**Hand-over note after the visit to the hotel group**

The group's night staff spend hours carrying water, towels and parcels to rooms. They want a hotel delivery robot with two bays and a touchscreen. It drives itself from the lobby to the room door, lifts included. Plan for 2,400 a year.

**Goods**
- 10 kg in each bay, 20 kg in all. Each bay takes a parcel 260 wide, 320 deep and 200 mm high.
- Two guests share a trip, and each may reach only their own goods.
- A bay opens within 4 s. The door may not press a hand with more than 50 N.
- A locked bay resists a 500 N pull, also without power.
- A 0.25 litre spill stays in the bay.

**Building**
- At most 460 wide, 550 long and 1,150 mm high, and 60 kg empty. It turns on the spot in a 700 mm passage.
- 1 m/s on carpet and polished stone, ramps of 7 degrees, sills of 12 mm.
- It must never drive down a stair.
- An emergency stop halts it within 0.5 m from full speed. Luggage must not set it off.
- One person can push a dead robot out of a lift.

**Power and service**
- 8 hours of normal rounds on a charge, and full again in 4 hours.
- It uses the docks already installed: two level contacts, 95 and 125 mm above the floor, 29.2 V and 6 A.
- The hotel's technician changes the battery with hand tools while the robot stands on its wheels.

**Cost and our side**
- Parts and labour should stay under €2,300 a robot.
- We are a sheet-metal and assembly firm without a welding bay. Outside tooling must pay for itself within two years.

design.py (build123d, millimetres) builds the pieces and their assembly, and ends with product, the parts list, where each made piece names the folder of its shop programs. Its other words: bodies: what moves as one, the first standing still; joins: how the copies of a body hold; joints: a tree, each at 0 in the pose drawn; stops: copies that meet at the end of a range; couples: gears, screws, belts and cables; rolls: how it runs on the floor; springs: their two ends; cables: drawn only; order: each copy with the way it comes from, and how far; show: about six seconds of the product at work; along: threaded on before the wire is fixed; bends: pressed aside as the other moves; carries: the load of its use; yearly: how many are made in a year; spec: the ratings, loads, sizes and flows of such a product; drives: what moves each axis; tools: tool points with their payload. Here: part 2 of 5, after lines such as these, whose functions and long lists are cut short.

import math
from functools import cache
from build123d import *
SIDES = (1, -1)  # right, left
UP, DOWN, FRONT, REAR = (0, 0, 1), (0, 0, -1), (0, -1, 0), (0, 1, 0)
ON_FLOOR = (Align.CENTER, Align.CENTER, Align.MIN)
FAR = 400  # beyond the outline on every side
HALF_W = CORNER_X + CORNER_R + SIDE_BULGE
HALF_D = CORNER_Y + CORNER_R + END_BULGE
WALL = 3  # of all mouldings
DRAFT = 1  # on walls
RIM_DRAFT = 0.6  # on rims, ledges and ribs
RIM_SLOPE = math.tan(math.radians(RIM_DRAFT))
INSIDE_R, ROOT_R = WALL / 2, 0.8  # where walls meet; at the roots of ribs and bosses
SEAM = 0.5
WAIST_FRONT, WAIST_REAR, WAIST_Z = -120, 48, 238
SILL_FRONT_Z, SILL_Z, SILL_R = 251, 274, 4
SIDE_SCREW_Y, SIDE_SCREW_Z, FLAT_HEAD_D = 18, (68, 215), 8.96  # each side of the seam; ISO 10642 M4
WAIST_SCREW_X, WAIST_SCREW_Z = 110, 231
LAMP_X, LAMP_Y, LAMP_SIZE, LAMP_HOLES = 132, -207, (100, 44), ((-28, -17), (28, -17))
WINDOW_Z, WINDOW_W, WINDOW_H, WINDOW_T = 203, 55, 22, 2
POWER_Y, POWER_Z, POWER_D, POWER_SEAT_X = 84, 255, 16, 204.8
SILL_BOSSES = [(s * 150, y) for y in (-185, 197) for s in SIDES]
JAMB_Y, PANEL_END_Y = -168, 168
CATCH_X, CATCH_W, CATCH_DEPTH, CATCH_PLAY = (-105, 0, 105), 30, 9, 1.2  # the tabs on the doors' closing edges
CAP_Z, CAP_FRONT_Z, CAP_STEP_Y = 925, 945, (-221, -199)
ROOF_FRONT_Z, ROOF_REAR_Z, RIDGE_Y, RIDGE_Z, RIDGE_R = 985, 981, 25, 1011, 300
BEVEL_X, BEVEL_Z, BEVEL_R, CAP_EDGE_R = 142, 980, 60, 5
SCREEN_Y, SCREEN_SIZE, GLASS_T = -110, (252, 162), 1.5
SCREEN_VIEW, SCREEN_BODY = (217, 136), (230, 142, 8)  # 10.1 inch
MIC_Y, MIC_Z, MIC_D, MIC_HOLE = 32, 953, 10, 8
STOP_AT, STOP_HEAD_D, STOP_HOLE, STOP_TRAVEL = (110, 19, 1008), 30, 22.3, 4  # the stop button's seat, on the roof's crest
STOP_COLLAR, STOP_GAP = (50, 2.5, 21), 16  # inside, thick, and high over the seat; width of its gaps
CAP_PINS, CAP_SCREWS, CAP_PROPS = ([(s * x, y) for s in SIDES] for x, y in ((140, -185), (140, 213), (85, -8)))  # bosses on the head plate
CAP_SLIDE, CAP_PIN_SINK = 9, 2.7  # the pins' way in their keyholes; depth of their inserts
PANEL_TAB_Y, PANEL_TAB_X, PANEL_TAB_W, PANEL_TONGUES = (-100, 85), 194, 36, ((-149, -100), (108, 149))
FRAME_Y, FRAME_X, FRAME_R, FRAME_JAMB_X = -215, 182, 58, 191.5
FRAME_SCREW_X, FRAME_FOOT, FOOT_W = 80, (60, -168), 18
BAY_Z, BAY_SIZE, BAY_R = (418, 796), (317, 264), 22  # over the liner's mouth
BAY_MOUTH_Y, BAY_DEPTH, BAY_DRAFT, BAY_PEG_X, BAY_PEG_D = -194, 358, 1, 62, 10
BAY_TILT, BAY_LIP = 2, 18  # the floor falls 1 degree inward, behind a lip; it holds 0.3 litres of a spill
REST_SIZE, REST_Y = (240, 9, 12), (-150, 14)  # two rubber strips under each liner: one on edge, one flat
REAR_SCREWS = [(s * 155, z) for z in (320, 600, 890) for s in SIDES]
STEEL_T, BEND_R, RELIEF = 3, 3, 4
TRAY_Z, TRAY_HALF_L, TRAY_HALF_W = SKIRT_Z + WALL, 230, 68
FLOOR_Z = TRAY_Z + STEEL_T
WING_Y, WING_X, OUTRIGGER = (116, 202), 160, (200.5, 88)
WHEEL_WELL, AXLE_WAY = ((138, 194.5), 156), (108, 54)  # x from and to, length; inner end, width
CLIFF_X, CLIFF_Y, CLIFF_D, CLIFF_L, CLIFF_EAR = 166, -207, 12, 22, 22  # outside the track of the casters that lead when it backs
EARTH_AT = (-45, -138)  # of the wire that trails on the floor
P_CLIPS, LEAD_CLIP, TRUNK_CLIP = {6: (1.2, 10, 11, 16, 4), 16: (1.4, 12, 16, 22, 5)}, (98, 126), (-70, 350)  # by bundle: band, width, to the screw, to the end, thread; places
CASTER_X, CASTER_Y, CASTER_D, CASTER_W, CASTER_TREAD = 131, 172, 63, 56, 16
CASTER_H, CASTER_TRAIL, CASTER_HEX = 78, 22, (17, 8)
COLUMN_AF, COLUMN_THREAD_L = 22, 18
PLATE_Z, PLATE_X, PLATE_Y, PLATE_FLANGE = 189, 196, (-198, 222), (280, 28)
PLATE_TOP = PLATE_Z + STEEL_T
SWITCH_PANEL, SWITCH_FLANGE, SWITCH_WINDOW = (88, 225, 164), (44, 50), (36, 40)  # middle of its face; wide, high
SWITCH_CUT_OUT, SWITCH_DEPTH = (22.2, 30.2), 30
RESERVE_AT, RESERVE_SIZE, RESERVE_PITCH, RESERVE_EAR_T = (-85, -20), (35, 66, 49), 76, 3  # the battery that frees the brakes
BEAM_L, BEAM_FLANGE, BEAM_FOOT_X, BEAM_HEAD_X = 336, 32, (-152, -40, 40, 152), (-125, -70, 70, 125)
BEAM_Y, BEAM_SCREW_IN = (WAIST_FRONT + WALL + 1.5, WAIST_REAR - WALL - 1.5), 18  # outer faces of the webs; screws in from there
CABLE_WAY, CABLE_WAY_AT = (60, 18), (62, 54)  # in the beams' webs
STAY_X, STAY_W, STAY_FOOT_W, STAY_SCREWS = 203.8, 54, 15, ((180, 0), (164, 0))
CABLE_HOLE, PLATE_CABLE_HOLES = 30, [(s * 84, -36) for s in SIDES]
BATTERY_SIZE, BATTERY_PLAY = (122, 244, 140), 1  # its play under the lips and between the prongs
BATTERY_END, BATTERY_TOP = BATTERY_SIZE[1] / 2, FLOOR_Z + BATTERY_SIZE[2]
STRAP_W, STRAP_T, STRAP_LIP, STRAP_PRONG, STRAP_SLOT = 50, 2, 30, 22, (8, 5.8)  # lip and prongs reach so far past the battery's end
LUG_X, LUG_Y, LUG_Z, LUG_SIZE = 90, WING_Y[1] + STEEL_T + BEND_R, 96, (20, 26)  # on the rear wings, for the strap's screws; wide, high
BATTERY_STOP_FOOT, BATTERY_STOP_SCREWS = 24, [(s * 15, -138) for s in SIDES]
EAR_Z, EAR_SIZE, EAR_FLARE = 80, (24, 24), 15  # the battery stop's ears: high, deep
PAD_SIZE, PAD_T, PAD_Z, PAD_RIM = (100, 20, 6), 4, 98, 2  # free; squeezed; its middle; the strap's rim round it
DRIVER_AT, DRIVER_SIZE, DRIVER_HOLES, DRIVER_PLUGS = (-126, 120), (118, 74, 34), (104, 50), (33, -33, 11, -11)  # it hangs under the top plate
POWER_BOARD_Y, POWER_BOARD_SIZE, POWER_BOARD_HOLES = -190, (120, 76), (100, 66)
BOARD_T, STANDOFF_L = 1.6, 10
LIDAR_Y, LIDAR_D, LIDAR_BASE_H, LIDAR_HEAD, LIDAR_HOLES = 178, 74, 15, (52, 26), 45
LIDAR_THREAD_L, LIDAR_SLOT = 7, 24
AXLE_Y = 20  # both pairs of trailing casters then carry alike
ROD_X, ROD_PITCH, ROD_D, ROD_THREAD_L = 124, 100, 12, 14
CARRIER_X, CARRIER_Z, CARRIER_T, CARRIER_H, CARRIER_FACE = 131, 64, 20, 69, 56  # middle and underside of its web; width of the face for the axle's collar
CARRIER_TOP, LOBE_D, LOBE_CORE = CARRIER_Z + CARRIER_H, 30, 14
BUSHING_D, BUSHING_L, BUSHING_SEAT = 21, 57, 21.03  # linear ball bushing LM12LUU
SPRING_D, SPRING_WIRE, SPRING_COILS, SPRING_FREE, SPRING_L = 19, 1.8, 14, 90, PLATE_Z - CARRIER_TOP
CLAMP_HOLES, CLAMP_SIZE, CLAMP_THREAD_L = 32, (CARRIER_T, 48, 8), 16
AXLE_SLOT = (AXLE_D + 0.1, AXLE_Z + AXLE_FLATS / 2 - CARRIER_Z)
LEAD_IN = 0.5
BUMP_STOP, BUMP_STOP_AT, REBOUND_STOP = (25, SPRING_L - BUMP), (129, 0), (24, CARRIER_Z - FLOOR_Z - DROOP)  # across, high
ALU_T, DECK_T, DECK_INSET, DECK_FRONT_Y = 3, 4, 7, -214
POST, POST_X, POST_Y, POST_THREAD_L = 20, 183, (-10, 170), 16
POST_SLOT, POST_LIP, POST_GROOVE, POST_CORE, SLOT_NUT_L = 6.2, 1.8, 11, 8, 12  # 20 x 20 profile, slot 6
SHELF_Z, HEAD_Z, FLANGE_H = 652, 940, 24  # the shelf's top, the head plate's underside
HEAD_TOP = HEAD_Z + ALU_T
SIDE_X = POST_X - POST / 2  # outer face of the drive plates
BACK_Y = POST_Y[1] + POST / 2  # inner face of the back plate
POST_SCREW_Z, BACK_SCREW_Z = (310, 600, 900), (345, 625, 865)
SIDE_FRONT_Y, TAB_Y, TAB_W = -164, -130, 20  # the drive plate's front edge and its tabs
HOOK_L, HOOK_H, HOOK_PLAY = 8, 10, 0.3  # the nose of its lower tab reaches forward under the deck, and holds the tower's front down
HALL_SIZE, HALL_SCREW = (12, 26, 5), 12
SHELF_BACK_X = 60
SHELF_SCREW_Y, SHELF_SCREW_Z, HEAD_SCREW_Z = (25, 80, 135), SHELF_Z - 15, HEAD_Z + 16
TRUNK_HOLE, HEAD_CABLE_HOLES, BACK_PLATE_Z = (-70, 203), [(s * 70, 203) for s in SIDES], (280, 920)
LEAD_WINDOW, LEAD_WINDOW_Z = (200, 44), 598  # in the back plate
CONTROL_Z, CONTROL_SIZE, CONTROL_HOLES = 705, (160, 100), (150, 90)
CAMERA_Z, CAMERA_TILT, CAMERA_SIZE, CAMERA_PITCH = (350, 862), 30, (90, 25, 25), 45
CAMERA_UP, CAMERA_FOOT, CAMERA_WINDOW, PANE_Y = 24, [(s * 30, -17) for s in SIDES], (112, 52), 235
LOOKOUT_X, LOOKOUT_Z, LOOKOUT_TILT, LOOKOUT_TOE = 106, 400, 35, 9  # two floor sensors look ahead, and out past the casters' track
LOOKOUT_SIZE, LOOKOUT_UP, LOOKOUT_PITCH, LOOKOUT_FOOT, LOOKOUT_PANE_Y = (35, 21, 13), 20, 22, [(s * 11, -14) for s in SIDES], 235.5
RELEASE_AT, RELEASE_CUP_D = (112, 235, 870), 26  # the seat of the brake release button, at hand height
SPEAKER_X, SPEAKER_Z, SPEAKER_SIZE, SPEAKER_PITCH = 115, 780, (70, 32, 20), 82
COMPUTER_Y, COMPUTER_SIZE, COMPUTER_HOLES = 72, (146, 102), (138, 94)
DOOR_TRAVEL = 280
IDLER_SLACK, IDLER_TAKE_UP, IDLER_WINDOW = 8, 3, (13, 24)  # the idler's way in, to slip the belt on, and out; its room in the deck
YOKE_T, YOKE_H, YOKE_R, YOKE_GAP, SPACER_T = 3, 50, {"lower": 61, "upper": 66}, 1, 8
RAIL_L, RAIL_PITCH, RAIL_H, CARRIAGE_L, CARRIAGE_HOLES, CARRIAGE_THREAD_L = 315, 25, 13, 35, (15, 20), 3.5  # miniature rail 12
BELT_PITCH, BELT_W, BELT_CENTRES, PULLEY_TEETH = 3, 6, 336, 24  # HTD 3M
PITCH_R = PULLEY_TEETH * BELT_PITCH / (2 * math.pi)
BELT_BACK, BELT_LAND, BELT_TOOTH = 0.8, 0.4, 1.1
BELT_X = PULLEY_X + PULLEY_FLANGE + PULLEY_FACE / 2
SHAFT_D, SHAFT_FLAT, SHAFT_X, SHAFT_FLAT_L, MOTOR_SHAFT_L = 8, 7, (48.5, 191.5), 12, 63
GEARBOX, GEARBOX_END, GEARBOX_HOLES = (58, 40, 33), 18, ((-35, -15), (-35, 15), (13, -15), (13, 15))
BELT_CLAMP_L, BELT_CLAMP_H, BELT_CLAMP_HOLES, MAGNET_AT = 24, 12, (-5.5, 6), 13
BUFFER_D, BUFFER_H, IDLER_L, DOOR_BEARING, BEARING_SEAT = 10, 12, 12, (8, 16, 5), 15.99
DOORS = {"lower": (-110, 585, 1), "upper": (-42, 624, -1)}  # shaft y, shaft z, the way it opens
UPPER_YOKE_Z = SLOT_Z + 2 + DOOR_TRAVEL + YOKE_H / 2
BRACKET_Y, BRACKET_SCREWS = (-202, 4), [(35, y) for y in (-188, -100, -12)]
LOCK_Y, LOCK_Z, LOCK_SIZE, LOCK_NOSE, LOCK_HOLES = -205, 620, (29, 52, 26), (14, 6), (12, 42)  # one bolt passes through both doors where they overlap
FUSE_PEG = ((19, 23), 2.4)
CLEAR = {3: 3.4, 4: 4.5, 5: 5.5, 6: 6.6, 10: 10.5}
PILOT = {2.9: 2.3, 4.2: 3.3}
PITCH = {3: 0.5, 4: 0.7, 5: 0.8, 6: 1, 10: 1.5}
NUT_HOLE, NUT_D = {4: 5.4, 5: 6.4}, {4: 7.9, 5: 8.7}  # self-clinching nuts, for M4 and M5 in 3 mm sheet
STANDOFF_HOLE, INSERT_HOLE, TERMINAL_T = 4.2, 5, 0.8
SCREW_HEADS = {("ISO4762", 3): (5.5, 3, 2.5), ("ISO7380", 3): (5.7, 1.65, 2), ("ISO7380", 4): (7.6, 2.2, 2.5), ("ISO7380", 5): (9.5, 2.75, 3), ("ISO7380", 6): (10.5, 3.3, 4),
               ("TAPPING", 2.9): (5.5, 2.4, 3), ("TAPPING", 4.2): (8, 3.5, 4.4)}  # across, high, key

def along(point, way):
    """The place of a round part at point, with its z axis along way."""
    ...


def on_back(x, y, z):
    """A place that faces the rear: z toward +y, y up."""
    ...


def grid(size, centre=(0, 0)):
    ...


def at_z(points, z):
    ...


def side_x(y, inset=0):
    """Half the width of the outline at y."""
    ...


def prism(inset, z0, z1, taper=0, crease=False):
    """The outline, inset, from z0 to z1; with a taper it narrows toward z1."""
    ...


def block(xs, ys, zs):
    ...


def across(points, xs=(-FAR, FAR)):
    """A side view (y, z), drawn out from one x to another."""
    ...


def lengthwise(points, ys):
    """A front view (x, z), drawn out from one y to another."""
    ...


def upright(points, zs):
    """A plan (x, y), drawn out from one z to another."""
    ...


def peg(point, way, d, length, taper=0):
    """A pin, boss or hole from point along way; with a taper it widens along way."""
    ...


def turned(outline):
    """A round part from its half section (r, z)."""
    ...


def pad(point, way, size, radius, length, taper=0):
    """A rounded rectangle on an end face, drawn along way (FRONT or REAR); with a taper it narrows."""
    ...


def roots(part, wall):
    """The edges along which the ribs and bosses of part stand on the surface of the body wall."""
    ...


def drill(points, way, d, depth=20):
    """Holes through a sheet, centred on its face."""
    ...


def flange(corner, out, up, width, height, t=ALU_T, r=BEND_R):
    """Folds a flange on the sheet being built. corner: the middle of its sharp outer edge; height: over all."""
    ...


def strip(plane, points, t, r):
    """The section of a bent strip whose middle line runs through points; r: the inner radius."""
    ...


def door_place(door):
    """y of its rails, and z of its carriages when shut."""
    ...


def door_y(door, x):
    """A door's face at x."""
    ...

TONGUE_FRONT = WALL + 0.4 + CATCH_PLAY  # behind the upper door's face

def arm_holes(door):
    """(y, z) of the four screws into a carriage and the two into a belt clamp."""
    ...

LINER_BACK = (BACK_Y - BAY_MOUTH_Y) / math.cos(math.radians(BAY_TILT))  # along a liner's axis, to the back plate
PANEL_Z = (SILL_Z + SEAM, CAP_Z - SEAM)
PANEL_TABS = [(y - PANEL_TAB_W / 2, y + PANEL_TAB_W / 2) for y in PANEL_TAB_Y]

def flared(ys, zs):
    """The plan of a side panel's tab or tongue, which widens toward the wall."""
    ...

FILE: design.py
@cache
def make_right_side_panel():
    (z0, z1), inside, edge = PANEL_Z, prism(WALL, 0, 1000), side_x(PANEL_END_Y)
    with BuildPart() as room:
        add(inside)
        ribs = [rib_x(190, (JAMB_Y - 1, JAMB_Y + WALL), (UPPER_YOKE_Z + YOKE_H / 2 + 12, z1 - 1)),  # jamb of the upper bay
                rib_x(PANEL_TAB_X, (PANEL_END_Y - WALL, PANEL_END_Y + 1), (z0 + 10, z1 - 1)),
                rib_x(POST_X + POST / 2 + 0.3, (POST_Y[0] + 5, POST_Y[0] + 7), (z0 + 15, z1 - 10))]
        ribs += [rib_x(PANEL_TAB_X + 1, (POST_Y[0] + 6, PANEL_END_Y - 1), (z - 1, z + 1)) for z in (380, 520, 690, 830)]
        ribs += [rib_x(SIDE_X + 0.2, (-96, -30), (z - 1.1, z + 1.1)) for z in (668, 800)]  # these bear on the drive plate, and keep the front edge off the door's arm
        add(ribs, mode=Mode.SUBTRACT)
        fillet(roots(room.part, inside), ROOT_R)
    with BuildPart() as panel:
        add(prism(0, z0, z1))
        add(room.part, mode=Mode.SUBTRACT)
        lean = edge * RIM_SLOPE
        add(upright([(0, JAMB_Y + lean), (2 * edge, JAMB_Y - lean), (2 * edge, PANEL_END_Y + lean), (0, PANEL_END_Y - lean)], (0, 1000)), mode=Mode.INTERSECT)
        with BuildSketch(Plane.XZ) as tab:  # tabs under the cap
            x, under = PANEL_TAB_X + WALL, (HALF_W - PANEL_TAB_X) * RIM_SLOPE
            Polygon((PANEL_TAB_X, z1 - WALL + under), (HALF_W, z1 - WALL), (HALF_W, z1), (x, z1), (x, HEAD_SCREW_Z + 8), (PANEL_TAB_X, HEAD_SCREW_Z + 8), align=None)
            fillet(tab.vertices().sort_by_distance((x, z1, 0))[0], INSIDE_R)
        add([extrude(tab.sketch, amount=FAR, both=True, mode=Mode.PRIVATE) & flared(ys, (0, 1000)) & prism(1, 0, 1000) for ys in PANEL_TABS])
        drill([(PANEL_TAB_X, y, HEAD_SCREW_Z) for y in PANEL_TAB_Y], (1, 0, 0), CLEAR[4])
        for ys in PANEL_TONGUES:  # behind the sill's rim
            add((prism(WALL + 0.4, z0 - 8, z0 + 3) + prism(1, z0, z0 + 3) - prism(2 * WALL, 0, 1000)) & flared(ys, (0, FAR)))
    return panel.part


def rib_x(tip, ys, zs):
    """A rib that stands in from the right wall as far as tip, drafted on all sides."""
    root = HALF_W - 0.5
    lean = (root - tip) * RIM_SLOPE
    plan_view, front_view = [[(root, low), (root, high), (tip, high - lean), (tip, low + lean)] for low, high in (ys, zs)]
    return upright(plan_view, zs) & lengthwise(front_view, (-FAR, FAR))


def make_left_side_panel():
    with BuildPart() as panel:
        add(make_right_side_panel())
        mirror(about=Plane.YZ, mode=Mode.REPLACE)
    return panel.part


def bracket_seat(tilt, up):
    """The place of a sensor on the leg of its bracket."""
    return Location((0, 0, STRAP_T / 2), (tilt, 0, 0)) * Location((0, up, STRAP_T / 2))


def beam_at(place, y):
    """Where the line of sight of a sensor has reached y."""
    sight = Plane(place)
    return sight.origin + sight.z_dir * (y - sight.origin.Y) / sight.z_dir.Y


CAMERA_SEAT, LOOKOUT_SEAT = bracket_seat(CAMERA_TILT, CAMERA_UP), bracket_seat(LOOKOUT_TILT, LOOKOUT_UP)
LOOKOUTS = [on_back(s * LOOKOUT_X, BACK_Y + ALU_T, LOOKOUT_Z) * Rot(0, 0, -s * LOOKOUT_TOE) for s in SIDES]
LOOKOUT_PANES = [beam_at(p * LOOKOUT_SEAT, LOOKOUT_PANE_Y) for p in LOOKOUTS]
BUTTON_WALL = 2.7  # what the latches of a push button grip


@cache
def rear_panel_skin():
    seat = BACK_Y + ALU_T + WALL
    with BuildPart() as skin:
        add(prism(0, WAIST_Z, 1000))
        add([peg((x, seat, z), REAR, 10.5, HALF_D - seat, DRAFT) for x, z in REAR_SCREWS], mode=Mode.SUBTRACT)
        add([peg((x, seat, z), FRONT, CLEAR[4], WALL) for x, z in REAR_SCREWS], mode=Mode.SUBTRACT)
        add([pad((0, HALF_D + 1, z), FRONT, CAMERA_WINDOW, 10, HALF_D + 1 - PANE_Y, 3) for z in CAMERA_Z], mode=Mode.SUBTRACT)
        for x, z in [(s * SPEAKER_X, SPEAKER_Z + i * 9) for s in SIDES for i in range(-2, 3)] + [(s * 40, z) for s in SIDES for z in (903, 912)]:  # speaker and air slots
            add(pad((x, HALF_D + 1, z), FRONT, (60, 4), 2, 12, 2) - prism(WALL, WAIST_Z, 1000), mode=Mode.SUBTRACT)
        for p in LOOKOUT_PANES:
            add(pad(p, REAR, (WINDOW_W, WINDOW_H), WINDOW_H / 2, 5, -DRAFT), mode=Mode.SUBTRACT)
            add(pad(p, FRONT, (WINDOW_W - 5, WINDOW_H - 5), WINDOW_H / 2 - 2.5, WALL), mode=Mode.SUBTRACT)
        add([peg(RELEASE_AT, REAR, RELEASE_CUP_D, 5, 10), peg(RELEASE_AT, FRONT, POWER_D + 0.2, BUTTON_WALL)], mode=Mode.SUBTRACT)  # sunk, so that no wall presses it
    return skin.part


@cache
def make_rear_panel():
    (z0, z1), edge, foot = PANEL_Z, PANEL_END_Y + SEAM, BACK_Y + ALU_T
    lean = (HALF_D - edge) * RIM_SLOPE
    inside = prism(WALL, WAIST_Z, 1000)
    with BuildPart() as room:
        add(inside)
        add([peg((x, foot, z), REAR, 15, HALF_D - foot, DRAFT) for x, z in REAR_SCREWS], mode=Mode.SUBTRACT)
        add([across([(HALF_D, z - 1.1), (226, z - 0.9), (226, z + 0.9), (HALF_D, z + 1.1)]) for z in (450, 560, 720)], mode=Mode.SUBTRACT)  # ribs
        fillet(roots(room.part, inside), ROOT_R)
        add([pad((0, PANE_Y, z), REAR, [v + 8 for v in CAMERA_WINDOW], 14, 4) for z in CAMERA_Z], mode=Mode.SUBTRACT)
        add([pad(p - Vector(0, WALL, 0), REAR, (WINDOW_W + 5, WINDOW_H + 5), WINDOW_H / 2 + 2.5, 6, -DRAFT) for p in LOOKOUT_PANES], mode=Mode.SUBTRACT)
        add(peg(Vector(RELEASE_AT) - Vector(0, BUTTON_WALL, 0), REAR, RELEASE_CUP_D + 4, 6, 10), mode=Mode.SUBTRACT)
    with BuildPart() as panel:
        add(rear_panel_skin())
        add(room.part, mode=Mode.SUBTRACT)
        add(across([(HALF_D + 1, z0), (edge, z0 + lean), (edge, z1 - lean), (HALF_D + 1, z1)]), mode=Mode.INTERSECT)
    return panel.part


def make_camera_pane():
    with BuildPart() as pane:
        with BuildSketch():
            RectangleRounded(*[v + 8 for v in CAMERA_WINDOW], 14)
        extrude(amount=WINDOW_T)
    return pane.part


# ---------------------------------------------------------------- cap

FRONT_PITCH = math.atan((RIDGE_Z - ROOF_FRONT_Z) / (HALF_D + RIDGE_Y))
REAR_PITCH = math.atan((RIDGE_Z - ROOF_REAR_Z) / (HALF_D - RIDGE_Y))


def roof(x, y, below=0):
    """A place on one of the roof's two flat slopes."""
    pitch = FRONT_PITCH if y < RIDGE_Y else -REAR_PITCH
    return Location((x, y, RIDGE_Z + (y - RIDGE_Y) * math.tan(pitch)), (math.degrees(pitch), 0, 0)) * Location((0, 0, -below))


@cache
def cap_body(inset):
    """Arched from front to back, and bevelled down to the sides."""
    fall = (RIDGE_Z - 1 - BEVEL_Z) / (HALF_W - BEVEL_X)
    with BuildPart() as body:
        add(prism(inset, CAP_Z, RIDGE_Z + 5, DRAFT))
        with BuildSketch(Plane.YZ) as arch:
            ridge = RIDGE_Z - inset / math.cos(FRONT_PITCH)
            Polygon((-FAR, 0), (FAR, 0), (FAR, ridge - (FAR - RIDGE_Y) * math.tan(REAR_PITCH)), (RIDGE_Y, ridge), (-FAR, ridge - (FAR + RIDGE_Y) * math.tan(FRONT_PITCH)), align=None)
            fillet(arch.vertices().sort_by(Axis.Y)[-1], RIDGE_R - inset)
        extrude(amount=FAR, both=True, mode=Mode.INTERSECT)
        top = RIDGE_Z - 1 + BEVEL_X * fall - inset * math.hypot(1, fall)
        add(lengthwise([(-FAR, 0), (FAR, 0), (FAR, top - FAR * fall), (0, top), (-FAR, top - FAR * fall)], (-FAR, FAR)), mode=Mode.INTERSECT)
        fillet([e for e in body.edges() if e.center().Z > CAP_Z + 45 and abs(e.center().X) > 100 and len([f for f in body.faces() if e in f.edges() and f.normal_at().Z > 0.5]) == 2 and abs(e.tangent_at(0.5).Y) > 0.5], BEVEL_R - inset)
        fillet([e for e in body.edges() if sorted(f.normal_at().Z > 0.5 for f in body.faces() if e in f.edges()) == [False, True]], CAP_EDGE_R - inset)
    return body.part


def screen_pocket():
    """The glass's rebate and the opening for the display, both upright so that the mould draws."""
    with BuildPart() as pocket:
        for size, depth in (([v + 2 for v in SCREEN_SIZE], GLASS_T), ([v + 4 for v in SCREEN_BODY[:2]], WALL)):
            with BuildSketch(Plane(roof(0, SCREEN_Y, depth))):
                RectangleRounded(*size, 8 if depth == GLASS_T else 3)
            extrude(amount=10, dir=UP)
    return pocket.part


def cap_boss(at, sink):
    """A hollow boss from the head plate up to the roof; its insert lies sink deep."""
    foot, seat = Vector(*at, HEAD_TOP), sink + 6.5
    bore = [peg(foot, UP, INSERT_HOLE, seat), peg(foot + Vector(0, 0, seat), UP, INSERT_HOLE, 70, -RIM_DRAFT)]
    return peg(foot, UP, 9, 70, RIM_DRAFT) - bore - ([peg(foot, UP, INSERT_HOLE + 0.4, sink)] if sink else [])


def cap_fin(x):
    """Its notch and the cap's wall make the groove that takes a tongue of the upper door.."""
    y, z, back, top = door_y("upper", x), CAP_FRONT_Z, TONGUE_FRONT + WALL + CATCH_PLAY - 0.2, ROOF_FRONT_Z + 5
    section = [(2, top), (back + 5, top), (back + 4.5, z + 0.5), (back + 2, z + 0.5), (back, z + 4), (back - 0.1, z + CATCH_DEPTH + 2), (2, z + CATCH_DEPTH + 2)]
    return across([(y + u, v) for u, v in section]) & lengthwise([(x - 0.8, z), (x + 0.8, z), (x + 1.25, top), (x - 1.25, top)], (-FAR, 0))


def stop_collar():
    """Rises from the roof to the height of the stop button's head; two gaps drain it."""
    (x, y, z), (bore, thick, high) = STOP_AT, STOP_COLLAR
    foot, length, half = z - 1.5, high + 1.5, STOP_GAP / 2
    lean = length * RIM_SLOPE
    with BuildPart() as collar:
        add(peg((x, y, foot), UP, bore + 2 * thick, length, -RIM_DRAFT))
        add(peg((x, y, foot), UP, bore, length, RIM_DRAFT), mode=Mode.SUBTRACT)
        add(lengthwise([(x - half, foot), (x + half, foot), (x + half + lean, foot + length), (x - half - lean, foot + length)], (-FAR, FAR)), mode=Mode.SUBTRACT)
    return collar.part


@cache
def make_top_cap():
    with BuildPart() as room:
        add(cap_body(WALL))
        add([cap_boss(p, CAP_PIN_SINK) for p in CAP_PINS] + [cap_boss(p, 0) for p in CAP_SCREWS + CAP_PROPS], mode=Mode.SUBTRACT)
        add([cap_fin(x + s * 9) for x in CATCH_X for s in SIDES], mode=Mode.SUBTRACT)
        add(peg((*STOP_AT[:2], STOP_AT[2] - WALL), UP, STOP_HEAD_D + 4, 5, RIM_DRAFT), mode=Mode.SUBTRACT)  # a flat for the stop button's nut
    with BuildPart() as cap:
        add(cap_body(0))
        add(room.part, mode=Mode.SUBTRACT)
        add(across([(-FAR, CAP_Z - 1), (CAP_STEP_Y[1], CAP_Z - 1), (CAP_STEP_Y[1], CAP_Z), (CAP_STEP_Y[0], CAP_FRONT_Z), (-FAR, CAP_FRONT_Z)]), mode=Mode.SUBTRACT)
        add(screen_pocket(), mode=Mode.SUBTRACT)
        drill([(-HALF_W, MIC_Y, MIC_Z)], (1, 0, 0), MIC_HOLE)
        add(stop_collar())
        add(peg(STOP_AT, UP, STOP_HEAD_D + 2, 5, DRAFT), mode=Mode.SUBTRACT)
        drill([STOP_AT], UP, STOP_HOLE)
    return cap.part


# ---------------------------------------------------------------- chassis

CASTERS = grid((2 * CASTER_X, 2 * CASTER_Y))  # a column stands on each
CLIFF_SENSORS = [(s * CLIFF_X, CLIFF_Y) for s in SIDES]
RODS = [(s * ROD_X, AXLE_Y + e * ROD_PITCH / 2) for s in SIDES for e in SIDES]
BUMP_STOPS = [(s * BUMP_STOP_AT[0], BUMP_STOP_AT[1]) for s in SIDES]
RESERVE_SCREWS = [(RESERVE_AT[0], RESERVE_AT[1] + e * RESERVE_PITCH / 2) for e in SIDES]
LEAD_CLIP_WINGS = ((1, -1), (-1, 1), (-1, -1))  # side, end
LEAD_CLIP_SCREWS = [(s * (LEAD_CLIP[0] + P_CLIPS[6][2]), e * LEAD_CLIP[1]) for s, e in LEAD_CLIP_WINGS]
LUGS = [(s * LUG_X, LUG_Y, LUG_Z) for s in SIDES]
DRIVER_SCREWS = grid(DRIVER_HOLES, DRIVER_AT)
POWER_BOARD_POSTS = grid(POWER_BOARD_HOLES, (0, POWER_BOARD_Y))
LIDAR_SCREWS = grid((LIDAR_HOLES, LIDAR_HOLES), (0, LIDAR_Y))
BEAM_LINES = (BEAM_Y[0] + BEAM_SCREW_IN, BEAM_Y[1] - BEAM_SCREW_IN)
BEAM_FEET = [(x, y) for y in BEAM_LINES for x in BEAM_FOOT_X]
BEAM_HEADS = [(x, y) for y in BEAM_LINES for x in BEAM_HEAD_X]
STAY_FEET = [(s * x, y) for s in SIDES for x, y in STAY_SCREWS]


def make_chassis_tray():
    """A channel for battery and power board, with four raised wings for the casters."""
    flat, middle = TRAY_HALF_W - STEEL_T - BEND_R, STEEL_T / 2
    with BuildPart() as tray:
        with BuildSketch(Plane.XY.offset(TRAY_Z)) as floor:
            RectangleRounded(2 * flat - 2 * RELIEF, 2 * TRAY_HALF_L, 3)
            with Locations((0, AXLE_Y)):
                RectangleRounded(2 * OUTRIGGER[0], 2 * OUTRIGGER[1], 10)
            fillet([v for v in floor.vertices() if abs(abs(v.Y - AXLE_Y) - OUTRIGGER[1]) < 0.01 and abs(v.X) < flat], 4)
            (x0, x1), length = WHEEL_WELL
            for s in SIDES:
                with Locations((s * (x0 + x1) / 2, AXLE_Y)):
                    RectangleRounded(x1 - x0, length, 6, mode=Mode.SUBTRACT)
                with Locations((s * x0, AXLE_Y)):
                    RectangleRounded(2 * (x0 - AXLE_WAY[0]), AXLE_WAY[1], 4, mode=Mode.SUBTRACT)
        extrude(amount=STEEL_T)
        half = [(TRAY_HALF_W - middle, TRAY_Z + middle), (TRAY_HALF_W - middle, CASTER_H + middle), (WING_X, CASTER_H + middle)]
        for end in SIDES:
            section = strip(Plane.XZ.offset(-end * WING_Y[0]), [(-x, z) for x, z in half[::-1]] + half, STEEL_T, BEND_R)
            extrude(section, amount=WING_Y[1] - WING_Y[0], dir=(0, end, 0))
        fillet([e for e in tray.edges().filter_by(Axis.Z) if abs(e.center().X) > WING_X - 1 and e.center().Z > CASTER_H], 12)
        with BuildSketch(Plane.XY.offset(CASTER_H)):
            for sensor, caster in zip(CLIFF_SENSORS, CASTERS[2:]):
                SlotArc(Edge.make_line(caster, sensor), CLIFF_EAR)
        extrude(amount=STEEL_T, dir=UP)
        for s in SIDES:
            flange((s * LUG_X, LUG_Y, CASTER_H), REAR, UP, *LUG_SIZE, STEEL_T)
        fillet(tray.edges().filter_by(Axis.Y).group_by(Axis.Z)[-1], 4)
        drill(LUGS, REAR, NUT_HOLE[5])
        drill(at_z(CASTERS, CASTER_H), UP, CLEAR[10])
        drill(at_z(CLIFF_SENSORS, CASTER_H), UP, CLIFF_D)
        drill(at_z(RODS, TRAY_Z), UP, CLEAR[6])
        drill(at_z(BATTERY_STOP_SCREWS, TRAY_Z), UP, NUT_HOLE[5])
        drill(at_z([EARTH_AT, *RESERVE_SCREWS], TRAY_Z) + at_z(LEAD_CLIP_SCREWS, CASTER_H), UP, NUT_HOLE[4])
        drill(at_z(POWER_BOARD_POSTS, TRAY_Z), UP, STANDOFF_HOLE)
    return tray.part


def make_column():
    """Hexagon bar between tray and top plate."""
    length = PLATE_Z - CASTER_H - STEEL_T
    with BuildPart() as column:
        with BuildSketch():
            RegularPolygon(COLUMN_AF / 2, 6, major_radius=False)
        extrude(amount=length)
        add([tapped((0, 0, 0), UP, 10, COLUMN_THREAD_L), tapped((0, 0, length), DOWN, 6, COLUMN_THREAD_L)], mode=Mode.SUBTRACT)
    return column.part


def tapped(point, way, d, depth):
    """A blind thread with the run-out of its tap drill."""
    core, bottom = (d - PITCH[d]) / 2, depth + 3 * PITCH[d]
    outline = [(0, 0), (d / 2, 0), (d / 2, depth), (core, depth), (core, bottom), (0, bottom + core * math.tan(math.radians(31)))]
    return along(point, way) * Solid.revolve(Face(Wire.make_polygon([(r, 0, z) for r, z in outline])), 360, Axis.Z)

def make_top_plate():
    """Closes the base: it is pressed down on the springs until its screws bite. A flange at its rear holds the main switch, and the servo driver
    hangs under it, clear of the battery's way out. The lidar's socket hangs in an open slot: with the rear shell off and four screws undone from
    below, the lidar slides out under the standing tower.."""
    with BuildPart() as plate:
        with BuildSketch(Plane.XY.offset(PLATE_Z)):
            with Locations((0, sum(PLATE_Y) / 2)):
                RectangleRounded(2 * (PLATE_X - STEEL_T - BEND_R), PLATE_Y[1] - PLATE_Y[0], 50)
            with Locations((0, PLATE_Y[1])):
                SlotCenterToCenter(2 * (PLATE_Y[1] - LIDAR_Y), LIDAR_SLOT, rotation=90, mode=Mode.SUBTRACT)
        extrude(amount=STEEL_T)
        for s in SIDES:
            flange((s * PLATE_X, 0, PLATE_TOP), (s, 0, 0), DOWN, *PLATE_FLANGE)
        flange((*SWITCH_PANEL[:2], PLATE_TOP), REAR, DOWN, *SWITCH_FLANGE)
        with Locations(on_back(*SWITCH_PANEL)):
            Box(*SWITCH_CUT_OUT, 3 * STEEL_T, mode=Mode.SUBTRACT)
        drill(at_z(CASTERS + RODS + BUMP_STOPS, PLATE_Z), UP, CLEAR[6])
        drill(at_z(BEAM_FEET, PLATE_Z), UP, NUT_HOLE[5])
        drill(at_z(STAY_FEET + DRIVER_SCREWS, PLATE_Z), UP, NUT_HOLE[4])
        drill(at_z(LIDAR_SCREWS, PLATE_Z), UP, CLEAR[3])
        drill(at_z(PLATE_CABLE_HOLES, PLATE_Z), UP, CABLE_HOLE)
    return plate.part


def make_waist_beam():
    """A channel across the waist."""
    height, middle = SILL_Z - DECK_T - PLATE_TOP, STEEL_T / 2
    with BuildPart() as beam:
        section = strip(Plane.YZ, [(BEAM_FLANGE, middle), (middle, middle), (middle, height - middle), (BEAM_FLANGE, height - middle)], STEEL_T, BEND_R)
        extrude(section, amount=BEAM_L / 2, both=True)
        drill([(x, BEAM_SCREW_IN, 0) for x in BEAM_FOOT_X], UP, CLEAR[5])
        drill([(x, BEAM_SCREW_IN, height) for x in BEAM_FOOT_X], UP, 11)  # for the driver
        drill([(x, BEAM_SCREW_IN, height) for x in BEAM_HEAD_X], UP, NUT_HOLE[5])
        drill([(s * WAIST_SCREW_X, 0, WAIST_SCREW_Z - PLATE_TOP) for s in SIDES], REAR, NUT_HOLE[4])
        add([pad((s * CABLE_WAY_AT[0], -1, CABLE_WAY_AT[1]), REAR, CABLE_WAY, CABLE_WAY[1] / 2, STEEL_T + 2) for s in SIDES], mode=Mode.SUBTRACT)
    return beam.part


def make_stay():
    """Takes the four screws in the side of the base and backs the seam."""
    top, reach = SIDE_SCREW_Z[1] + 10, STAY_X - STAY_SCREWS[1][0] + 10
    with BuildPart() as stay:
        with BuildSketch(Plane.YZ.offset(STAY_X - STEEL_T)):
            with Locations((0, (TRAY_Z + top) / 2)):
                RectangleRounded(STAY_W, top - TRAY_Z, 3)
            with Locations((0, 125)):
                RectangleRounded(STAY_W - 24, 84, 10, mode=Mode.SUBTRACT)
        extrude(amount=STEEL_T)
        flange((STAY_X, 0, PLATE_TOP + STEEL_T), UP, (-1, 0, 0), STAY_FOOT_W, reach)
        drill([(STAY_X, e * SIDE_SCREW_Y, z) for e in SIDES for z in SIDE_SCREW_Z], (1, 0, 0), NUT_HOLE[4])
        drill(at_z(STAY_SCREWS, PLATE_TOP), UP, CLEAR[4])
    return stay.part


def make_battery_stop():
    """Stays on the tray. The battery slides under its lip and against its leg, and the flared ears centre it.."""
    middle = STRAP_T / 2
    y, foot, lip = -BATTERY_END - middle, FLOOR_Z + middle, BATTERY_TOP + BATTERY_PLAY + middle
    high, deep = EAR_SIZE
    ear = [(BATTERY_SIZE[0] / 2, y), (BATTERY_SIZE[0] / 2 + deep * math.tan(math.radians(EAR_FLARE)), y + deep)]
    with BuildPart() as stop:
        extrude(strip(Plane.YZ, [(y - middle - BATTERY_STOP_FOOT, foot), (y, foot), (y, lip), (STRAP_LIP - BATTERY_END, lip)], STRAP_T, STRAP_T), amount=STRAP_W / 2, both=True)
        extrude(strip(Plane.XY.offset(EAR_Z), [(-u, v) for u, v in ear[::-1]] + ear, STRAP_T, STRAP_T), amount=high / 2, both=True)
        drill(at_z(BATTERY_STOP_SCREWS, FLOOR_Z), UP, CLEAR[5])
    return stop.part


def make_battery_strap():
    """Lies on the rear wings, between their lugs. Two screws from the rear press its pad on the battery's end."""
    middle, wide, top = STRAP_T / 2, 2 * (LUG_X - SEAM) - LUG_SIZE[0], CASTER_H + LUG_SIZE[1]
    y, z, lip = BATTERY_END + PAD_T + middle, CASTER_H + STEEL_T + middle, BATTERY_TOP + BATTERY_PLAY + middle
    throat, tip, shoulder = y + middle + RELIEF, BATTERY_END - STRAP_PRONG, PAD_Z + PAD_SIZE[1] / 2 + PAD_RIM
    with BuildPart() as strap:
        extrude(strip(Plane.YZ, [(tip, z), (LUG_Y + middle, z), (LUG_Y + middle, top)], STRAP_T, STRAP_T), amount=wide / 2, both=True)
        with Locations((0, tip, z)):
            Box(BATTERY_SIZE[0] + 2 * BATTERY_PLAY, 2 * (throat - tip), 2 * STRAP_T, mode=Mode.SUBTRACT)
        fillet(strap.edges().filter_by(Axis.Z).filter_by_position(Axis.Y, tip - 1, throat + 1), 6)
        extrude(strip(Plane.YZ, [(BATTERY_END - STRAP_LIP, lip), (y, lip), (y, z), (throat, z)], STRAP_T, STRAP_T), amount=PAD_SIZE[0] / 2 + PAD_RIM, both=True)
        add([block((s * STRAP_W / 2, s * FAR), (0, throat), (shoulder, FAR)) for s in SIDES], mode=Mode.SUBTRACT)  # room for the battery's plugs
        fillet(strap.edges().filter_by(Axis.Y).filter_by_position(Axis.Z, shoulder - 1, shoulder + 1), 4)
        with BuildSketch(Plane(on_back(0, LUG_Y, LUG_Z))):
            RectangleRounded(2 * LUG_X + LUG_SIZE[0], 2 * (top - LUG_Z), 4)
            with GridLocations(2 * LUG_X, 1, 2, 1):
                SlotOverall(*STRAP_SLOT, mode=Mode.SUBTRACT)
        extrude(amount=STRAP_T)
    return strap.part


def make_battery_pad():
    with BuildPart() as foam:
        Box(*PAD_SIZE, align=ON_FLOOR)
    return foam.part


LOBES = [(ROD_X - CARRIER_X, e * ROD_PITCH / 2) for e in SIDES]


def carrier_section():
    """An extrusion: a web for the axle between two cored lobes; x points outward."""
    x, y = LOBES[0]
    half = [(-CARRIER_T / 2, y), (x + LOBE_CORE / 2 + 2, y), (CARRIER_T / 2, CARRIER_FACE / 2)]
    with BuildSketch() as section:
        Polygon(*[(u, -v) for u, v in half], *half[::-1], align=None)
        with Locations(*LOBES):
            Circle(LOBE_D / 2)
        fillet([v for v in section.vertices() if abs(v.Y) < y - 1], 4)
        with Locations(*LOBES):
            Circle(LOBE_CORE / 2, mode=Mode.SUBTRACT)
    return section.sketch


def make_wheel_carrier():
    """The axle's upper flat lies in its slot."""
    with BuildPart() as carrier:
        extrude(carrier_section(), amount=CARRIER_H)
        add(block((-CARRIER_T, CARRIER_T), (-AXLE_SLOT[0] / 2, AXLE_SLOT[0] / 2), (0, AXLE_SLOT[1])), mode=Mode.SUBTRACT)
        for p in at_z(LOBES, 0):
            add([peg(p, UP, BUSHING_SEAT, BUSHING_L), peg(p, UP, BUSHING_SEAT + 2 * LEAD_IN, LEAD_IN, -45)], mode=Mode.SUBTRACT)
        add([tapped((0, e * CLAMP_HOLES / 2, 0), UP, 6, CLAMP_THREAD_L) for e in SIDES], mode=Mode.SUBTRACT)
    return carrier.part


def make_axle_clamp():
    with BuildPart() as clamp:
        with BuildSketch():
            RectangleRounded(*CLAMP_SIZE[:2], 4)
            with GridLocations(1, CLAMP_HOLES, 1, 2):
                Circle(CLEAR[6] / 2, mode=Mode.SUBTRACT)
        extrude(amount=CLAMP_SIZE[2])
    return clamp.part


def make_guide_rod():
    """Ground shafting, 12 h6, between tray and top plate. Its screws are tightened with the carrier at that end, which sets the pair parallel.."""
    length = PLATE_Z - FLOOR_Z
    with BuildPart() as rod:
        Cylinder(ROD_D / 2, length, align=ON_FLOOR)
        chamfer(rod.edges().filter_by(GeomType.CIRCLE), LEAD_IN)
        add([tapped((0, 0, 0), UP, 6, ROD_THREAD_L), tapped((0, 0, length), DOWN, 6, ROD_THREAD_L)], mode=Mode.SUBTRACT)
    return rod.part


def make_wheel_spring():
    return tube(SPRING_D, SPRING_D - 2 * SPRING_WIRE, SPRING_L)


def tube(outer, inner, length):
    with BuildPart() as sleeve:
        with BuildSketch():
            Circle(outer / 2)
            Circle(inner / 2, mode=Mode.SUBTRACT)
        extrude(amount=length)
    return sleeve.part


# ---------------------------------------------------------------- tower frame

POSTS = [(s * POST_X, y) for s in SIDES for y in POST_Y]
FRAME_FEET = [(s * FRAME_FOOT[0], FRAME_FOOT[1]) for s in SIDES]
COMPUTER_POSTS = grid(COMPUTER_HOLES, (0, COMPUTER_Y))
CONTROL_POSTS = grid(CONTROL_HOLES, (0, CONTROL_Z))
LINER_PEGS = [(i * BAY_PEG_X, z - LINER_BACK * math.sin(math.radians(BAY_TILT))) for z in BAY_Z for i in (-1, 0, 1)]
SPEAKER_SCREWS = [(s * SPEAKER_X + i * SPEAKER_PITCH / 2, SPEAKER_Z) for s in SIDES for i in SIDES]
CAMERA_SCREWS = [(x, z + y) for z in CAMERA_Z for x, y in CAMERA_FOOT]
LOOKOUT_SCREWS = [(p * Location((x, y, STRAP_T))).position for p in LOOKOUTS for x, y in LOOKOUT_FOOT]
TRUNK_CLIP_SCREW = (TRUNK_CLIP[0] - P_CLIPS[16][2], TRUNK_CLIP[1])
RAIL_SCREWS = [2 * RAIL_PITCH * k for k in range(-3, 4)]
BUFFER_AT = (DOOR_TRAVEL + CARRIAGE_L + BUFFER_D) / 2


def rail_z(door):
    return door_place(door)[1] + DOORS[door][2] * DOOR_TRAVEL / 2


def idler_z(door):
    return DOORS[door][1] + DOORS[door][2] * BELT_CENTRES


def hall_places(door):
    """(y, z) of the two switches that see the belt clamp's magnet through the drive plate, and the way to each one's screw."""
    y = DOORS[door][0] - PITCH_R + MAGNET_AT
    return [(y, rail_z(door) + e * DOOR_TRAVEL / 2, -e) for e in SIDES]


def tab_slots(z, slide=0):
    add([block((s * (SIDE_X + 0.15), s * (SIDE_X - ALU_T - 0.15)), (TAB_Y - TAB_W / 2 - 0.2, TAB_Y + TAB_W / 2 + slide + 0.2), (z - 10, z + 10)) for s in SIDES], mode=Mode.SUBTRACT)


def make_deck():
    with BuildPart() as deck:
        add(prism(DECK_INSET, SILL_Z - DECK_T, SILL_Z))
        split(bisect_by=Plane((0, DECK_FRONT_Y, 0), z_dir=REAR))
        with Locations(*[(s * (SIDE_X + 0.5 + IDLER_WINDOW[0] / 2), DOORS["upper"][0], SILL_Z) for s in SIDES]):
            Box(*IDLER_WINDOW, 3 * DECK_T, mode=Mode.SUBTRACT)
        drill(at_z(POSTS, SILL_Z), UP, CLEAR[5])
        drill(at_z(BEAM_HEADS, SILL_Z), UP, CLEAR[5])
        drill(at_z(SILL_BOSSES, SILL_Z), UP, CLEAR[4])
        drill(at_z(FRAME_FEET, SILL_Z), UP, 4)
        drill(at_z([TRUNK_HOLE], SILL_Z), UP, CABLE_HOLE)
        tab_slots(SILL_Z, HOOK_L)
    return deck.part


def post_section():
    lip, floor = POST / 2 - POST_LIP, POST_CORE / 2
    with BuildSketch() as section:
        RectangleRounded(POST, POST, 1.5)
        half = [(POST, POST_SLOT / 2), (lip, POST_SLOT / 2), (lip, POST_GROOVE / 2), (lip - 1.6, POST_GROOVE / 2), (floor, 2.9)]
        with PolarLocations(0, 4):
            Polygon(*half, *[(x, -y) for x, y in half[::-1]], align=None, mode=Mode.SUBTRACT)
        Circle((5 - PITCH[5]) / 2, mode=Mode.SUBTRACT)
    return section.sketch


def make_post():
    length = HEAD_Z - SILL_Z
    with BuildPart() as post:
        extrude(post_section(), amount=length)
        add([peg((0, 0, 0), UP, 5, POST_THREAD_L), peg((0, 0, length), DOWN, 5, POST_THREAD_L)], mode=Mode.SUBTRACT)
    return post.part


def make_drive_plate():
    """Carries the rails, shafts and idlers of both doors."""
    throat = DECK_T + HOOK_PLAY
    foot = SILL_Z - throat - HOOK_H
    with BuildPart() as plate:
        with BuildSketch():
            with Locations(((SIDE_FRONT_Y + BACK_Y) / 2, (SILL_Z + HEAD_Z) / 2)):
                RectangleRounded(BACK_Y - SIDE_FRONT_Y, HEAD_Z - SILL_Z, 3)
            with Locations((TAB_Y + TAB_W / 2, foot)):  # both tabs, and the hook
                RectangleRounded(TAB_W, HEAD_TOP - foot, 1, align=(Align.MAX, Align.MIN))
                RectangleRounded(TAB_W + HOOK_L, HOOK_H, 1, align=(Align.MAX, Align.MIN))
            with Locations((TAB_Y - TAB_W / 2, SILL_Z - throat / 2)):
                Circle(throat / 2, mode=Mode.SUBTRACT)
            with Locations((80, 440), (80, 795)):
                RectangleRounded(120, 240, 25, mode=Mode.SUBTRACT)
            holes = [((y, z), CLEAR[5]) for y in POST_Y for z in POST_SCREW_Z] + [((y, SHELF_SCREW_Z), CLEAR[4]) for y in SHELF_SCREW_Y]
            for door, (y, z, way) in DOORS.items():
                rail = door_place(door)[0]
                holes += [((rail, rail_z(door) + u), 3) for u in RAIL_SCREWS] + [((rail, rail_z(door) + e * BUFFER_AT), NUT_HOLE[4]) for e in SIDES]
                holes += [((y, z), BEARING_SEAT)] + [((u, v + e * HALL_SCREW), 3) for u, v, e in hall_places(door)]
                with Locations((y, idler_z(door) + way * (IDLER_TAKE_UP - IDLER_SLACK) / 2)):  # guides a slot nut
                    Rectangle(POST_SLOT, SLOT_NUT_L + IDLER_SLACK + IDLER_TAKE_UP, mode=Mode.SUBTRACT)
            for point, d in holes:
                with Locations(point):
                    Circle(d / 2, mode=Mode.SUBTRACT)
        extrude(amount=ALU_T)
    return plate.part


def make_shelf():
    """Carries the upper bay, and the door motors under it.."""
    x, front, edge = SIDE_X - ALU_T, FRAME_Y + WALL, ALU_T + BEND_R
    with BuildPart() as shelf:
        with BuildSketch(Plane.XY.offset(SHELF_Z - ALU_T)) as outline:
            half = [(x - edge - 40, front + edge), (x - edge, front + edge + 40), (x - edge, BACK_Y - edge)]
            Polygon(*half, *[(-u, v) for u, v in half[::-1]], align=None)
            fillet(outline.vertices(), 5)
        extrude(amount=ALU_T)
        for s in SIDES:
            flange((s * x, SHELF_SCREW_Y[1], SHELF_Z), (s, 0, 0), DOWN, 140, FLANGE_H)
        flange((0, front, SHELF_Z), FRONT, DOWN, 210, FLANGE_H)
        flange((0, BACK_Y, SHELF_Z), REAR, DOWN, 240, FLANGE_H)
        drill([(s * x, y, SHELF_SCREW_Z) for s in SIDES for y in SHELF_SCREW_Y], (1, 0, 0), NUT_HOLE[4])
        drill([(s * u, y, SHELF_SCREW_Z) for s in SIDES for u, y in ((FRAME_SCREW_X, front), (SHELF_BACK_X, BACK_Y))] + [(0, front, SHELF_SCREW_Z)], REAR, NUT_HOLE[4])
        drill(at_z(BRACKET_SCREWS, SHELF_Z), UP, CLEAR[4])
    return shelf.part


def make_head_plate():
    front = FRAME_Y + WALL
    with BuildPart() as plate:
        with BuildSketch(Plane.XY.offset(HEAD_Z)) as outline:
            half = [(140, front + ALU_T + BEND_R), (176, -173), (176, -161), (PANEL_TAB_X, -154), (PANEL_TAB_X, 185), (157, 224)]
            Polygon(*half, *[(-u, v) for u, v in half[::-1]], align=None)
            fillet(outline.vertices(), 4)
            with Locations((0, TRUNK_HOLE[1])):  # air for the computer
                SlotOverall(90, 22, mode=Mode.SUBTRACT)
            with Locations((0, -90)):
                RectangleRounded(220, 120, 25, mode=Mode.SUBTRACT)
            for x, y in CAP_PINS:  # keyholes
                with Locations((x, y + CAP_SLIDE / 2)):
                    SlotCenterToCenter(CAP_SLIDE, CLEAR[5], rotation=90, mode=Mode.SUBTRACT)
                with Locations((x, y + CAP_SLIDE)):
                    Circle(5, mode=Mode.SUBTRACT)
        extrude(amount=ALU_T)
        flange((0, front, HEAD_Z), FRONT, UP, 210, FLANGE_H)
        for s in SIDES:
            for y in PANEL_TAB_Y:
                flange((s * PANEL_TAB_X, y, HEAD_Z), (s, 0, 0), UP, PANEL_TAB_W, FLANGE_H)
        drill([(s * PANEL_TAB_X, y, HEAD_SCREW_Z) for s in SIDES for y in PANEL_TAB_Y], (1, 0, 0), NUT_HOLE[4])
        drill([(s * FRAME_SCREW_X, front, HEAD_SCREW_Z) for s in SIDES], REAR, NUT_HOLE[4])
        drill(at_z(POSTS, HEAD_Z), UP, CLEAR[5])
        drill(at_z(CAP_SCREWS, HEAD_Z), UP, CLEAR[4])
        drill(at_z(COMPUTER_POSTS, HEAD_Z), UP, STANDOFF_HOLE)
        drill(at_z(HEAD_CABLE_HOLES, HEAD_Z), UP, CABLE_HOLE)
        tab_slots(HEAD_Z)
    return plate.part


def make_back_plate():
    """Braces the tower, holds the liners in, and carries board, cameras, floor sensors and speakers."""
    with BuildPart() as plate:
        with BuildSketch():
            with Locations((0, sum(BACK_PLATE_Z) / 2)):
                RectangleRounded(2 * POST_X + POST, BACK_PLATE_Z[1] - BACK_PLATE_Z[0], 3)
            for x, z, size in ((0, 500, (290, 110)), (0, LEAD_WINDOW_Z, LEAD_WINDOW), (0, 705, (110, 70)), (127, 700, (76, 90)), (-127, 700, (76, 90))):
                with Locations((x, z)):
                    RectangleRounded(*size, 18, mode=Mode.SUBTRACT)
            for points, d in (([(s * POST_X, z) for s in SIDES for z in BACK_SCREW_Z], CLEAR[5]), ([(s * SHELF_BACK_X, SHELF_SCREW_Z) for s in SIDES], CLEAR[4]), (LINER_PEGS, BAY_PEG_D + 0.5),
                              (REAR_SCREWS + CAMERA_SCREWS, NUT_HOLE[4]), ([(-TRUNK_CLIP_SCREW[0], TRUNK_CLIP_SCREW[1])], NUT_HOLE[5]), (CONTROL_POSTS, STANDOFF_HOLE),
                              (SPEAKER_SCREWS + [(p.X, p.Z) for p in LOOKOUT_SCREWS], 3)):
                with Locations(*points):
                    Circle(d / 2, mode=Mode.SUBTRACT)
        extrude(amount=ALU_T)
    return plate.part


def make_liner_rest():
    with BuildPart() as rest:
        Box(*REST_SIZE, align=ON_FLOOR)
    return rest.part


def sensor_bracket(tilt, up, wide, pitch, foot, d):
    """A foot on the back plate, and a leg that leans out from it.."""
    lean, leg, middle, seat = math.radians(tilt), up + 12, STRAP_T / 2, bracket_seat(tilt, up)
    with BuildPart() as bracket:
        section = strip(Plane.YZ, [(foot[0][1] - 9, middle), (0, middle), (leg * math.cos(lean), middle + leg * math.sin(lean))], STRAP_T, STRAP_T)
        extrude(section, amount=wide / 2, both=True)
        drill(at_z(foot, 0), UP, CLEAR[d])
        drill([(seat * Location((s * pitch / 2, 0, 0))).position for s in SIDES], Plane(seat).z_dir, CLEAR[3])
    return bracket.part


def make_camera_bracket():
    return sensor_bracket(CAMERA_TILT, CAMERA_UP, 80, CAMERA_PITCH, CAMERA_FOOT, 4)


def make_floor_sensor_bracket():
    return sensor_bracket(LOOKOUT_TILT, LOOKOUT_UP, LOOKOUT_SIZE[0], LOOKOUT_PITCH, LOOKOUT_FOOT, 3)


# ---------------------------------------------------------------- door drives

def motor_place(door):
    """The gearbox's face lies on the bracket; the lower door's motor points forward, the upper door's back."""
    y, z, way = DOORS[door]
    return Plane((GEARBOX[2] / 2, y, z), x_dir=(0, way, 0), z_dir=(1, 0, 0)).location


GEARBOX_SCREWS = [(motor_place(door) * Location((x, y, STEEL_T))).position for door in DOORS for x, y in GEARBOX_HOLES]
LOCK_SCREWS = [(GEARBOX[2] / 2 + STEEL_T, LOCK_Y + y, LOCK_Z) for y in LOCK_HOLES]


def make_motor_bracket():
    x, top, low = GEARBOX[2] / 2 + STEEL_T / 2, SHELF_Z - ALU_T - STEEL_T / 2, DOORS["lower"][1] - GEARBOX[1] / 2 - 2
    with BuildPart() as bracket:
        extrude(strip(Plane.XZ.offset(-BRACKET_Y[0]), [(x, low), (x, top), (BRACKET_SCREWS[0][0] + 10, top)], STEEL_T, BEND_R), amount=BRACKET_Y[1] - BRACKET_Y[0], dir=REAR)
        fillet(bracket.edges().filter_by(Axis.X).group_by(Axis.Z)[0], 5)
        drill([(x, y, z) for y, z, way in DOORS.values()], (1, 0, 0), 14)
        drill(GEARBOX_SCREWS + LOCK_SCREWS, (1, 0, 0), CLEAR[4], 8)
        drill(at_z(BRACKET_SCREWS, top), UP, NUT_HOLE[4], 8)
    return bracket.part


def flatted_shaft(length, d):
    """A shaft with a flat for a set screw at each end, both toward +x."""
    with BuildPart() as shaft:
        Cylinder(d / 2, length, align=ON_FLOOR)
        chamfer(shaft.edges().filter_by(GeomType.CIRCLE), LEAD_IN)
        add([block((SHAFT_FLAT - SHAFT_D / 2, SHAFT_D), (-SHAFT_D, SHAFT_D), zs) for zs in ((0, SHAFT_FLAT_L), (length - SHAFT_FLAT_L, length))], mode=Mode.SUBTRACT)
    return shaft.part


def make_half_shaft():
    return flatted_shaft(SHAFT_X[1] - SHAFT_X[0], SHAFT_D)  # ground shafting, 8 h6


def belt_slot():
    """The room of the toothed belt in its clamp; x runs along the pitch line."""
    teeth = [(BELT_PITCH * (k + 0.5) + u, BELT_LAND + h) for k in range(-5, 5) for u, h in ((-1.05, 0), (-0.6, BELT_TOOTH), (0.6, BELT_TOOTH), (1.05, 0))]
    with BuildPart() as slot:
        with BuildSketch(Plane.XY.offset(BELT_X - BELT_W / 2 - (SIDE_X + 1))):
            Polygon((teeth[0][0], -BELT_BACK), (teeth[-1][0], -BELT_BACK), *teeth[::-1], align=None)
        extrude(amount=BELT_CLAMP_H, taper=-RIM_DRAFT)
    return slot.part


def magnet_seat():
    return peg((0, MAGNET_AT, 0), UP, 6.1, 3)


def make_belt_clamp():
    """The belt is pushed into its toothed slot."""
    with BuildPart() as clamp:
        with BuildSketch():
            with Locations((0, 0.2)):
                RectangleRounded(BELT_CLAMP_L, 7.2, 1)
        extrude(amount=BELT_CLAMP_H, taper=RIM_DRAFT)
        for ends, wide, high in ((BELT_CLAMP_HOLES, 6.4, BELT_CLAMP_H), ((BELT_CLAMP_HOLES[1] + 1, MAGNET_AT), 9.5, 4.2)):  # screw bosses, and the magnet's ear
            with BuildSketch():
                SlotCenterPoint((0, sum(ends) / 2), (0, ends[1]), wide)
            extrude(amount=high, taper=RIM_DRAFT)
        add(belt_slot(), mode=Mode.SUBTRACT)
        add([peg((0, y, 0), UP, PILOT[2.9] - 0.1, BELT_CLAMP_H, RIM_DRAFT) for y in BELT_CLAMP_HOLES], mode=Mode.SUBTRACT)
        add(magnet_seat(), mode=Mode.SUBTRACT)
    return clamp.part


def make_arm_spacer():
    """Between the upper door's arm and its carriage and belt clamp.."""
    rail, at = door_place("upper")
    with BuildPart() as spacer:
        with BuildSketch():
            with Locations((0, 11.5)):
                RectangleRounded(BELT_CLAMP_L, 53, 3)
            with Locations(*[(z - at, y - rail) for y, z in arm_holes("upper")]):
                Circle(CLEAR[3] / 2, mode=Mode.SUBTRACT)
        extrude(amount=SPACER_T)
    return spacer.part


# ---------------------------------------------------------------- circuit boards

def board(size, holes, d=3.2):
    with BuildPart() as bare:
        with BuildSketch():
            RectangleRounded(*size, 2)
            with Locations(*holes):
                Circle(d / 2, mode=Mode.SUBTRACT)
        extrude(amount=BOARD_T)
    return bare.part


def make_power_board():
    with BuildPart() as bare:
        add(board(POWER_BOARD_SIZE, grid(POWER_BOARD_HOLES)))
        drill([(*FUSE_PEG[0], 0)], UP, FUSE_PEG[1])
    return bare.part


def make_control_board():
    return board(CONTROL_SIZE, grid(CONTROL_HOLES))


def make_lamp_board():
    return board(LAMP_SIZE, LAMP_HOLES)


# ---------------------------------------------------------------- bought units

@cache
def make_screw(kind, d, length):
    """ISO 4762 cap screw, ISO 7380 button head or pan-head tapping screw; the origin is under the head."""
    across_head, high, key = SCREW_HEADS[kind, d]
    tip, r = (0.8 * d, 0.1 * d) if kind == "TAPPING" else (0.12 * d, 0.38 * d), across_head / 2
    crown = {"ISO4762": [(r, 0.9 * high), (r - 0.1 * high, high)], "ISO7380": [(r, 0.15 * high), (0.9 * r, 0.4 * high), (0.68 * r, 0.75 * high), (0.42 * r, high)], "TAPPING": [(r, 0.55 * high), (0.65 * r, high)]}[kind]
    with BuildPart() as screw:
        add(turned([(0, -length), (tip[1], -length), (d / 2, tip[0] - length), (d / 2, 0), (r, 0), *crown, (0, high)]))
        with BuildSketch(Plane.XY.offset(high)):
            if kind == "TAPPING":
                Rectangle(key, 0.8)
                Rectangle(0.8, key)
            else:
                RegularPolygon(key / 2, 6, major_radius=False)
        extrude(amount=-0.55 * high, mode=Mode.SUBTRACT)
    return screw.part


def make_flat_screw():
    r = FLAT_HEAD_D / 2
    with BuildPart() as screw:  # ISO 10642 M4 x 10; the origin is the top of its head
        add(turned([(0, -10), (1.55, -10), (2, -9.5), (2, 2 - r), (r, 0), (0, 0)]))
        with BuildSketch():
            RegularPolygon(1.25, 6, major_radius=False)
        extrude(amount=-1.5, mode=Mode.SUBTRACT)
    return screw.part


def make_set_screw():
    with BuildPart() as screw:  # ISO 4026 M4 x 5
        add(turned([(0, -5), (1.55, -5), (2, -4.5), (2, 0), (0, 0)]))
        with BuildSketch():
            RegularPolygon(1, 6, major_radius=False)
        extrude(amount=-1.6, mode=Mode.SUBTRACT)
    return screw.part


def nut(across_flats, d, high):
    with BuildPart() as part:
        with BuildSketch():
            RegularPolygon(across_flats / 2, 6, major_radius=False)
            Circle(d / 2, mode=Mode.SUBTRACT)
        extrude(amount=high)
    return part.part


@cache
def make_clinch_nut(d):
    return turned([(d / 2, -0.9), (NUT_HOLE[d] / 2, -0.9), (NUT_HOLE[d] / 2, 0), (NUT_D[d] / 2, 0), (NUT_D[d] / 2, 2), (d / 2, 2)])


def make_stud():
    return turned([(0, 0), (2, 0), (2, 15.5), (1.55, 16), (0, 16)])  # self-clinching, M4 x 16; its ribbed head, which sinks flush into the strip, is left out


def make_shoulder_screw():
    with BuildPart() as screw:  # 5 x 6, M4; its shoulder seats on z = 0
        add(turned([(0, -8), (1.6, -8), (2, -7.6), (2, -2), (1.5, -2), (1.5, 0), (2.5, 0), (2.5, 6), (4.5, 6), (4.5, 9.6), (4.1, 10), (0, 10)]))
        with BuildSketch(Plane.XY.offset(10)):
            RegularPolygon(1.25, 6, major_radius=False)
        extrude(amount=-2, mode=Mode.SUBTRACT)
    return screw.part


def make_p_clip(d):
    """Drawn shut; the cable runs along y, the screw lies toward +x."""
    t, wide, reach, end, screw = P_CLIPS[d]
    with BuildPart() as clip:
        with BuildSketch(Plane.XZ):
            Rectangle(end, 2 * t, align=Align.MIN)
            with Locations((0, d / 2 + t)):
                Circle(d / 2 + t)
                Circle(d / 2, mode=Mode.SUBTRACT)
        extrude(amount=wide / 2, both=True)
        drill([(reach, 0, 0)], UP, screw + 0.4, 4 * t + 1)
    return clip.part


def make_edge_guard(size, r):
    """A rubber channel round a window in 3 mm sheet, which lies from y = 0 to 3."""
    def window(grow, y, length):
        return pad((0, y, 0), REAR, [v + 2 * grow for v in size], r + grow, length)

    with BuildPart() as guard:
        add([window(3, -1, 1), window(0, 0, ALU_T), window(3, ALU_T, 1)])
        add(window(-1, -1, ALU_T + 2), mode=Mode.SUBTRACT)
    return guard.part

def make_microphone():
    """In its grommet; z = 0 is the cap's face."""
    r, neck = MIC_D / 2, MIC_HOLE / 2
    return turned([(0, -8), (r, -8), (r, -WALL), (neck, -WALL), (neck, 0), (r, 0), (r - 0.5, 0.6), (1, 0.6), (1, -2), (0, -2)])
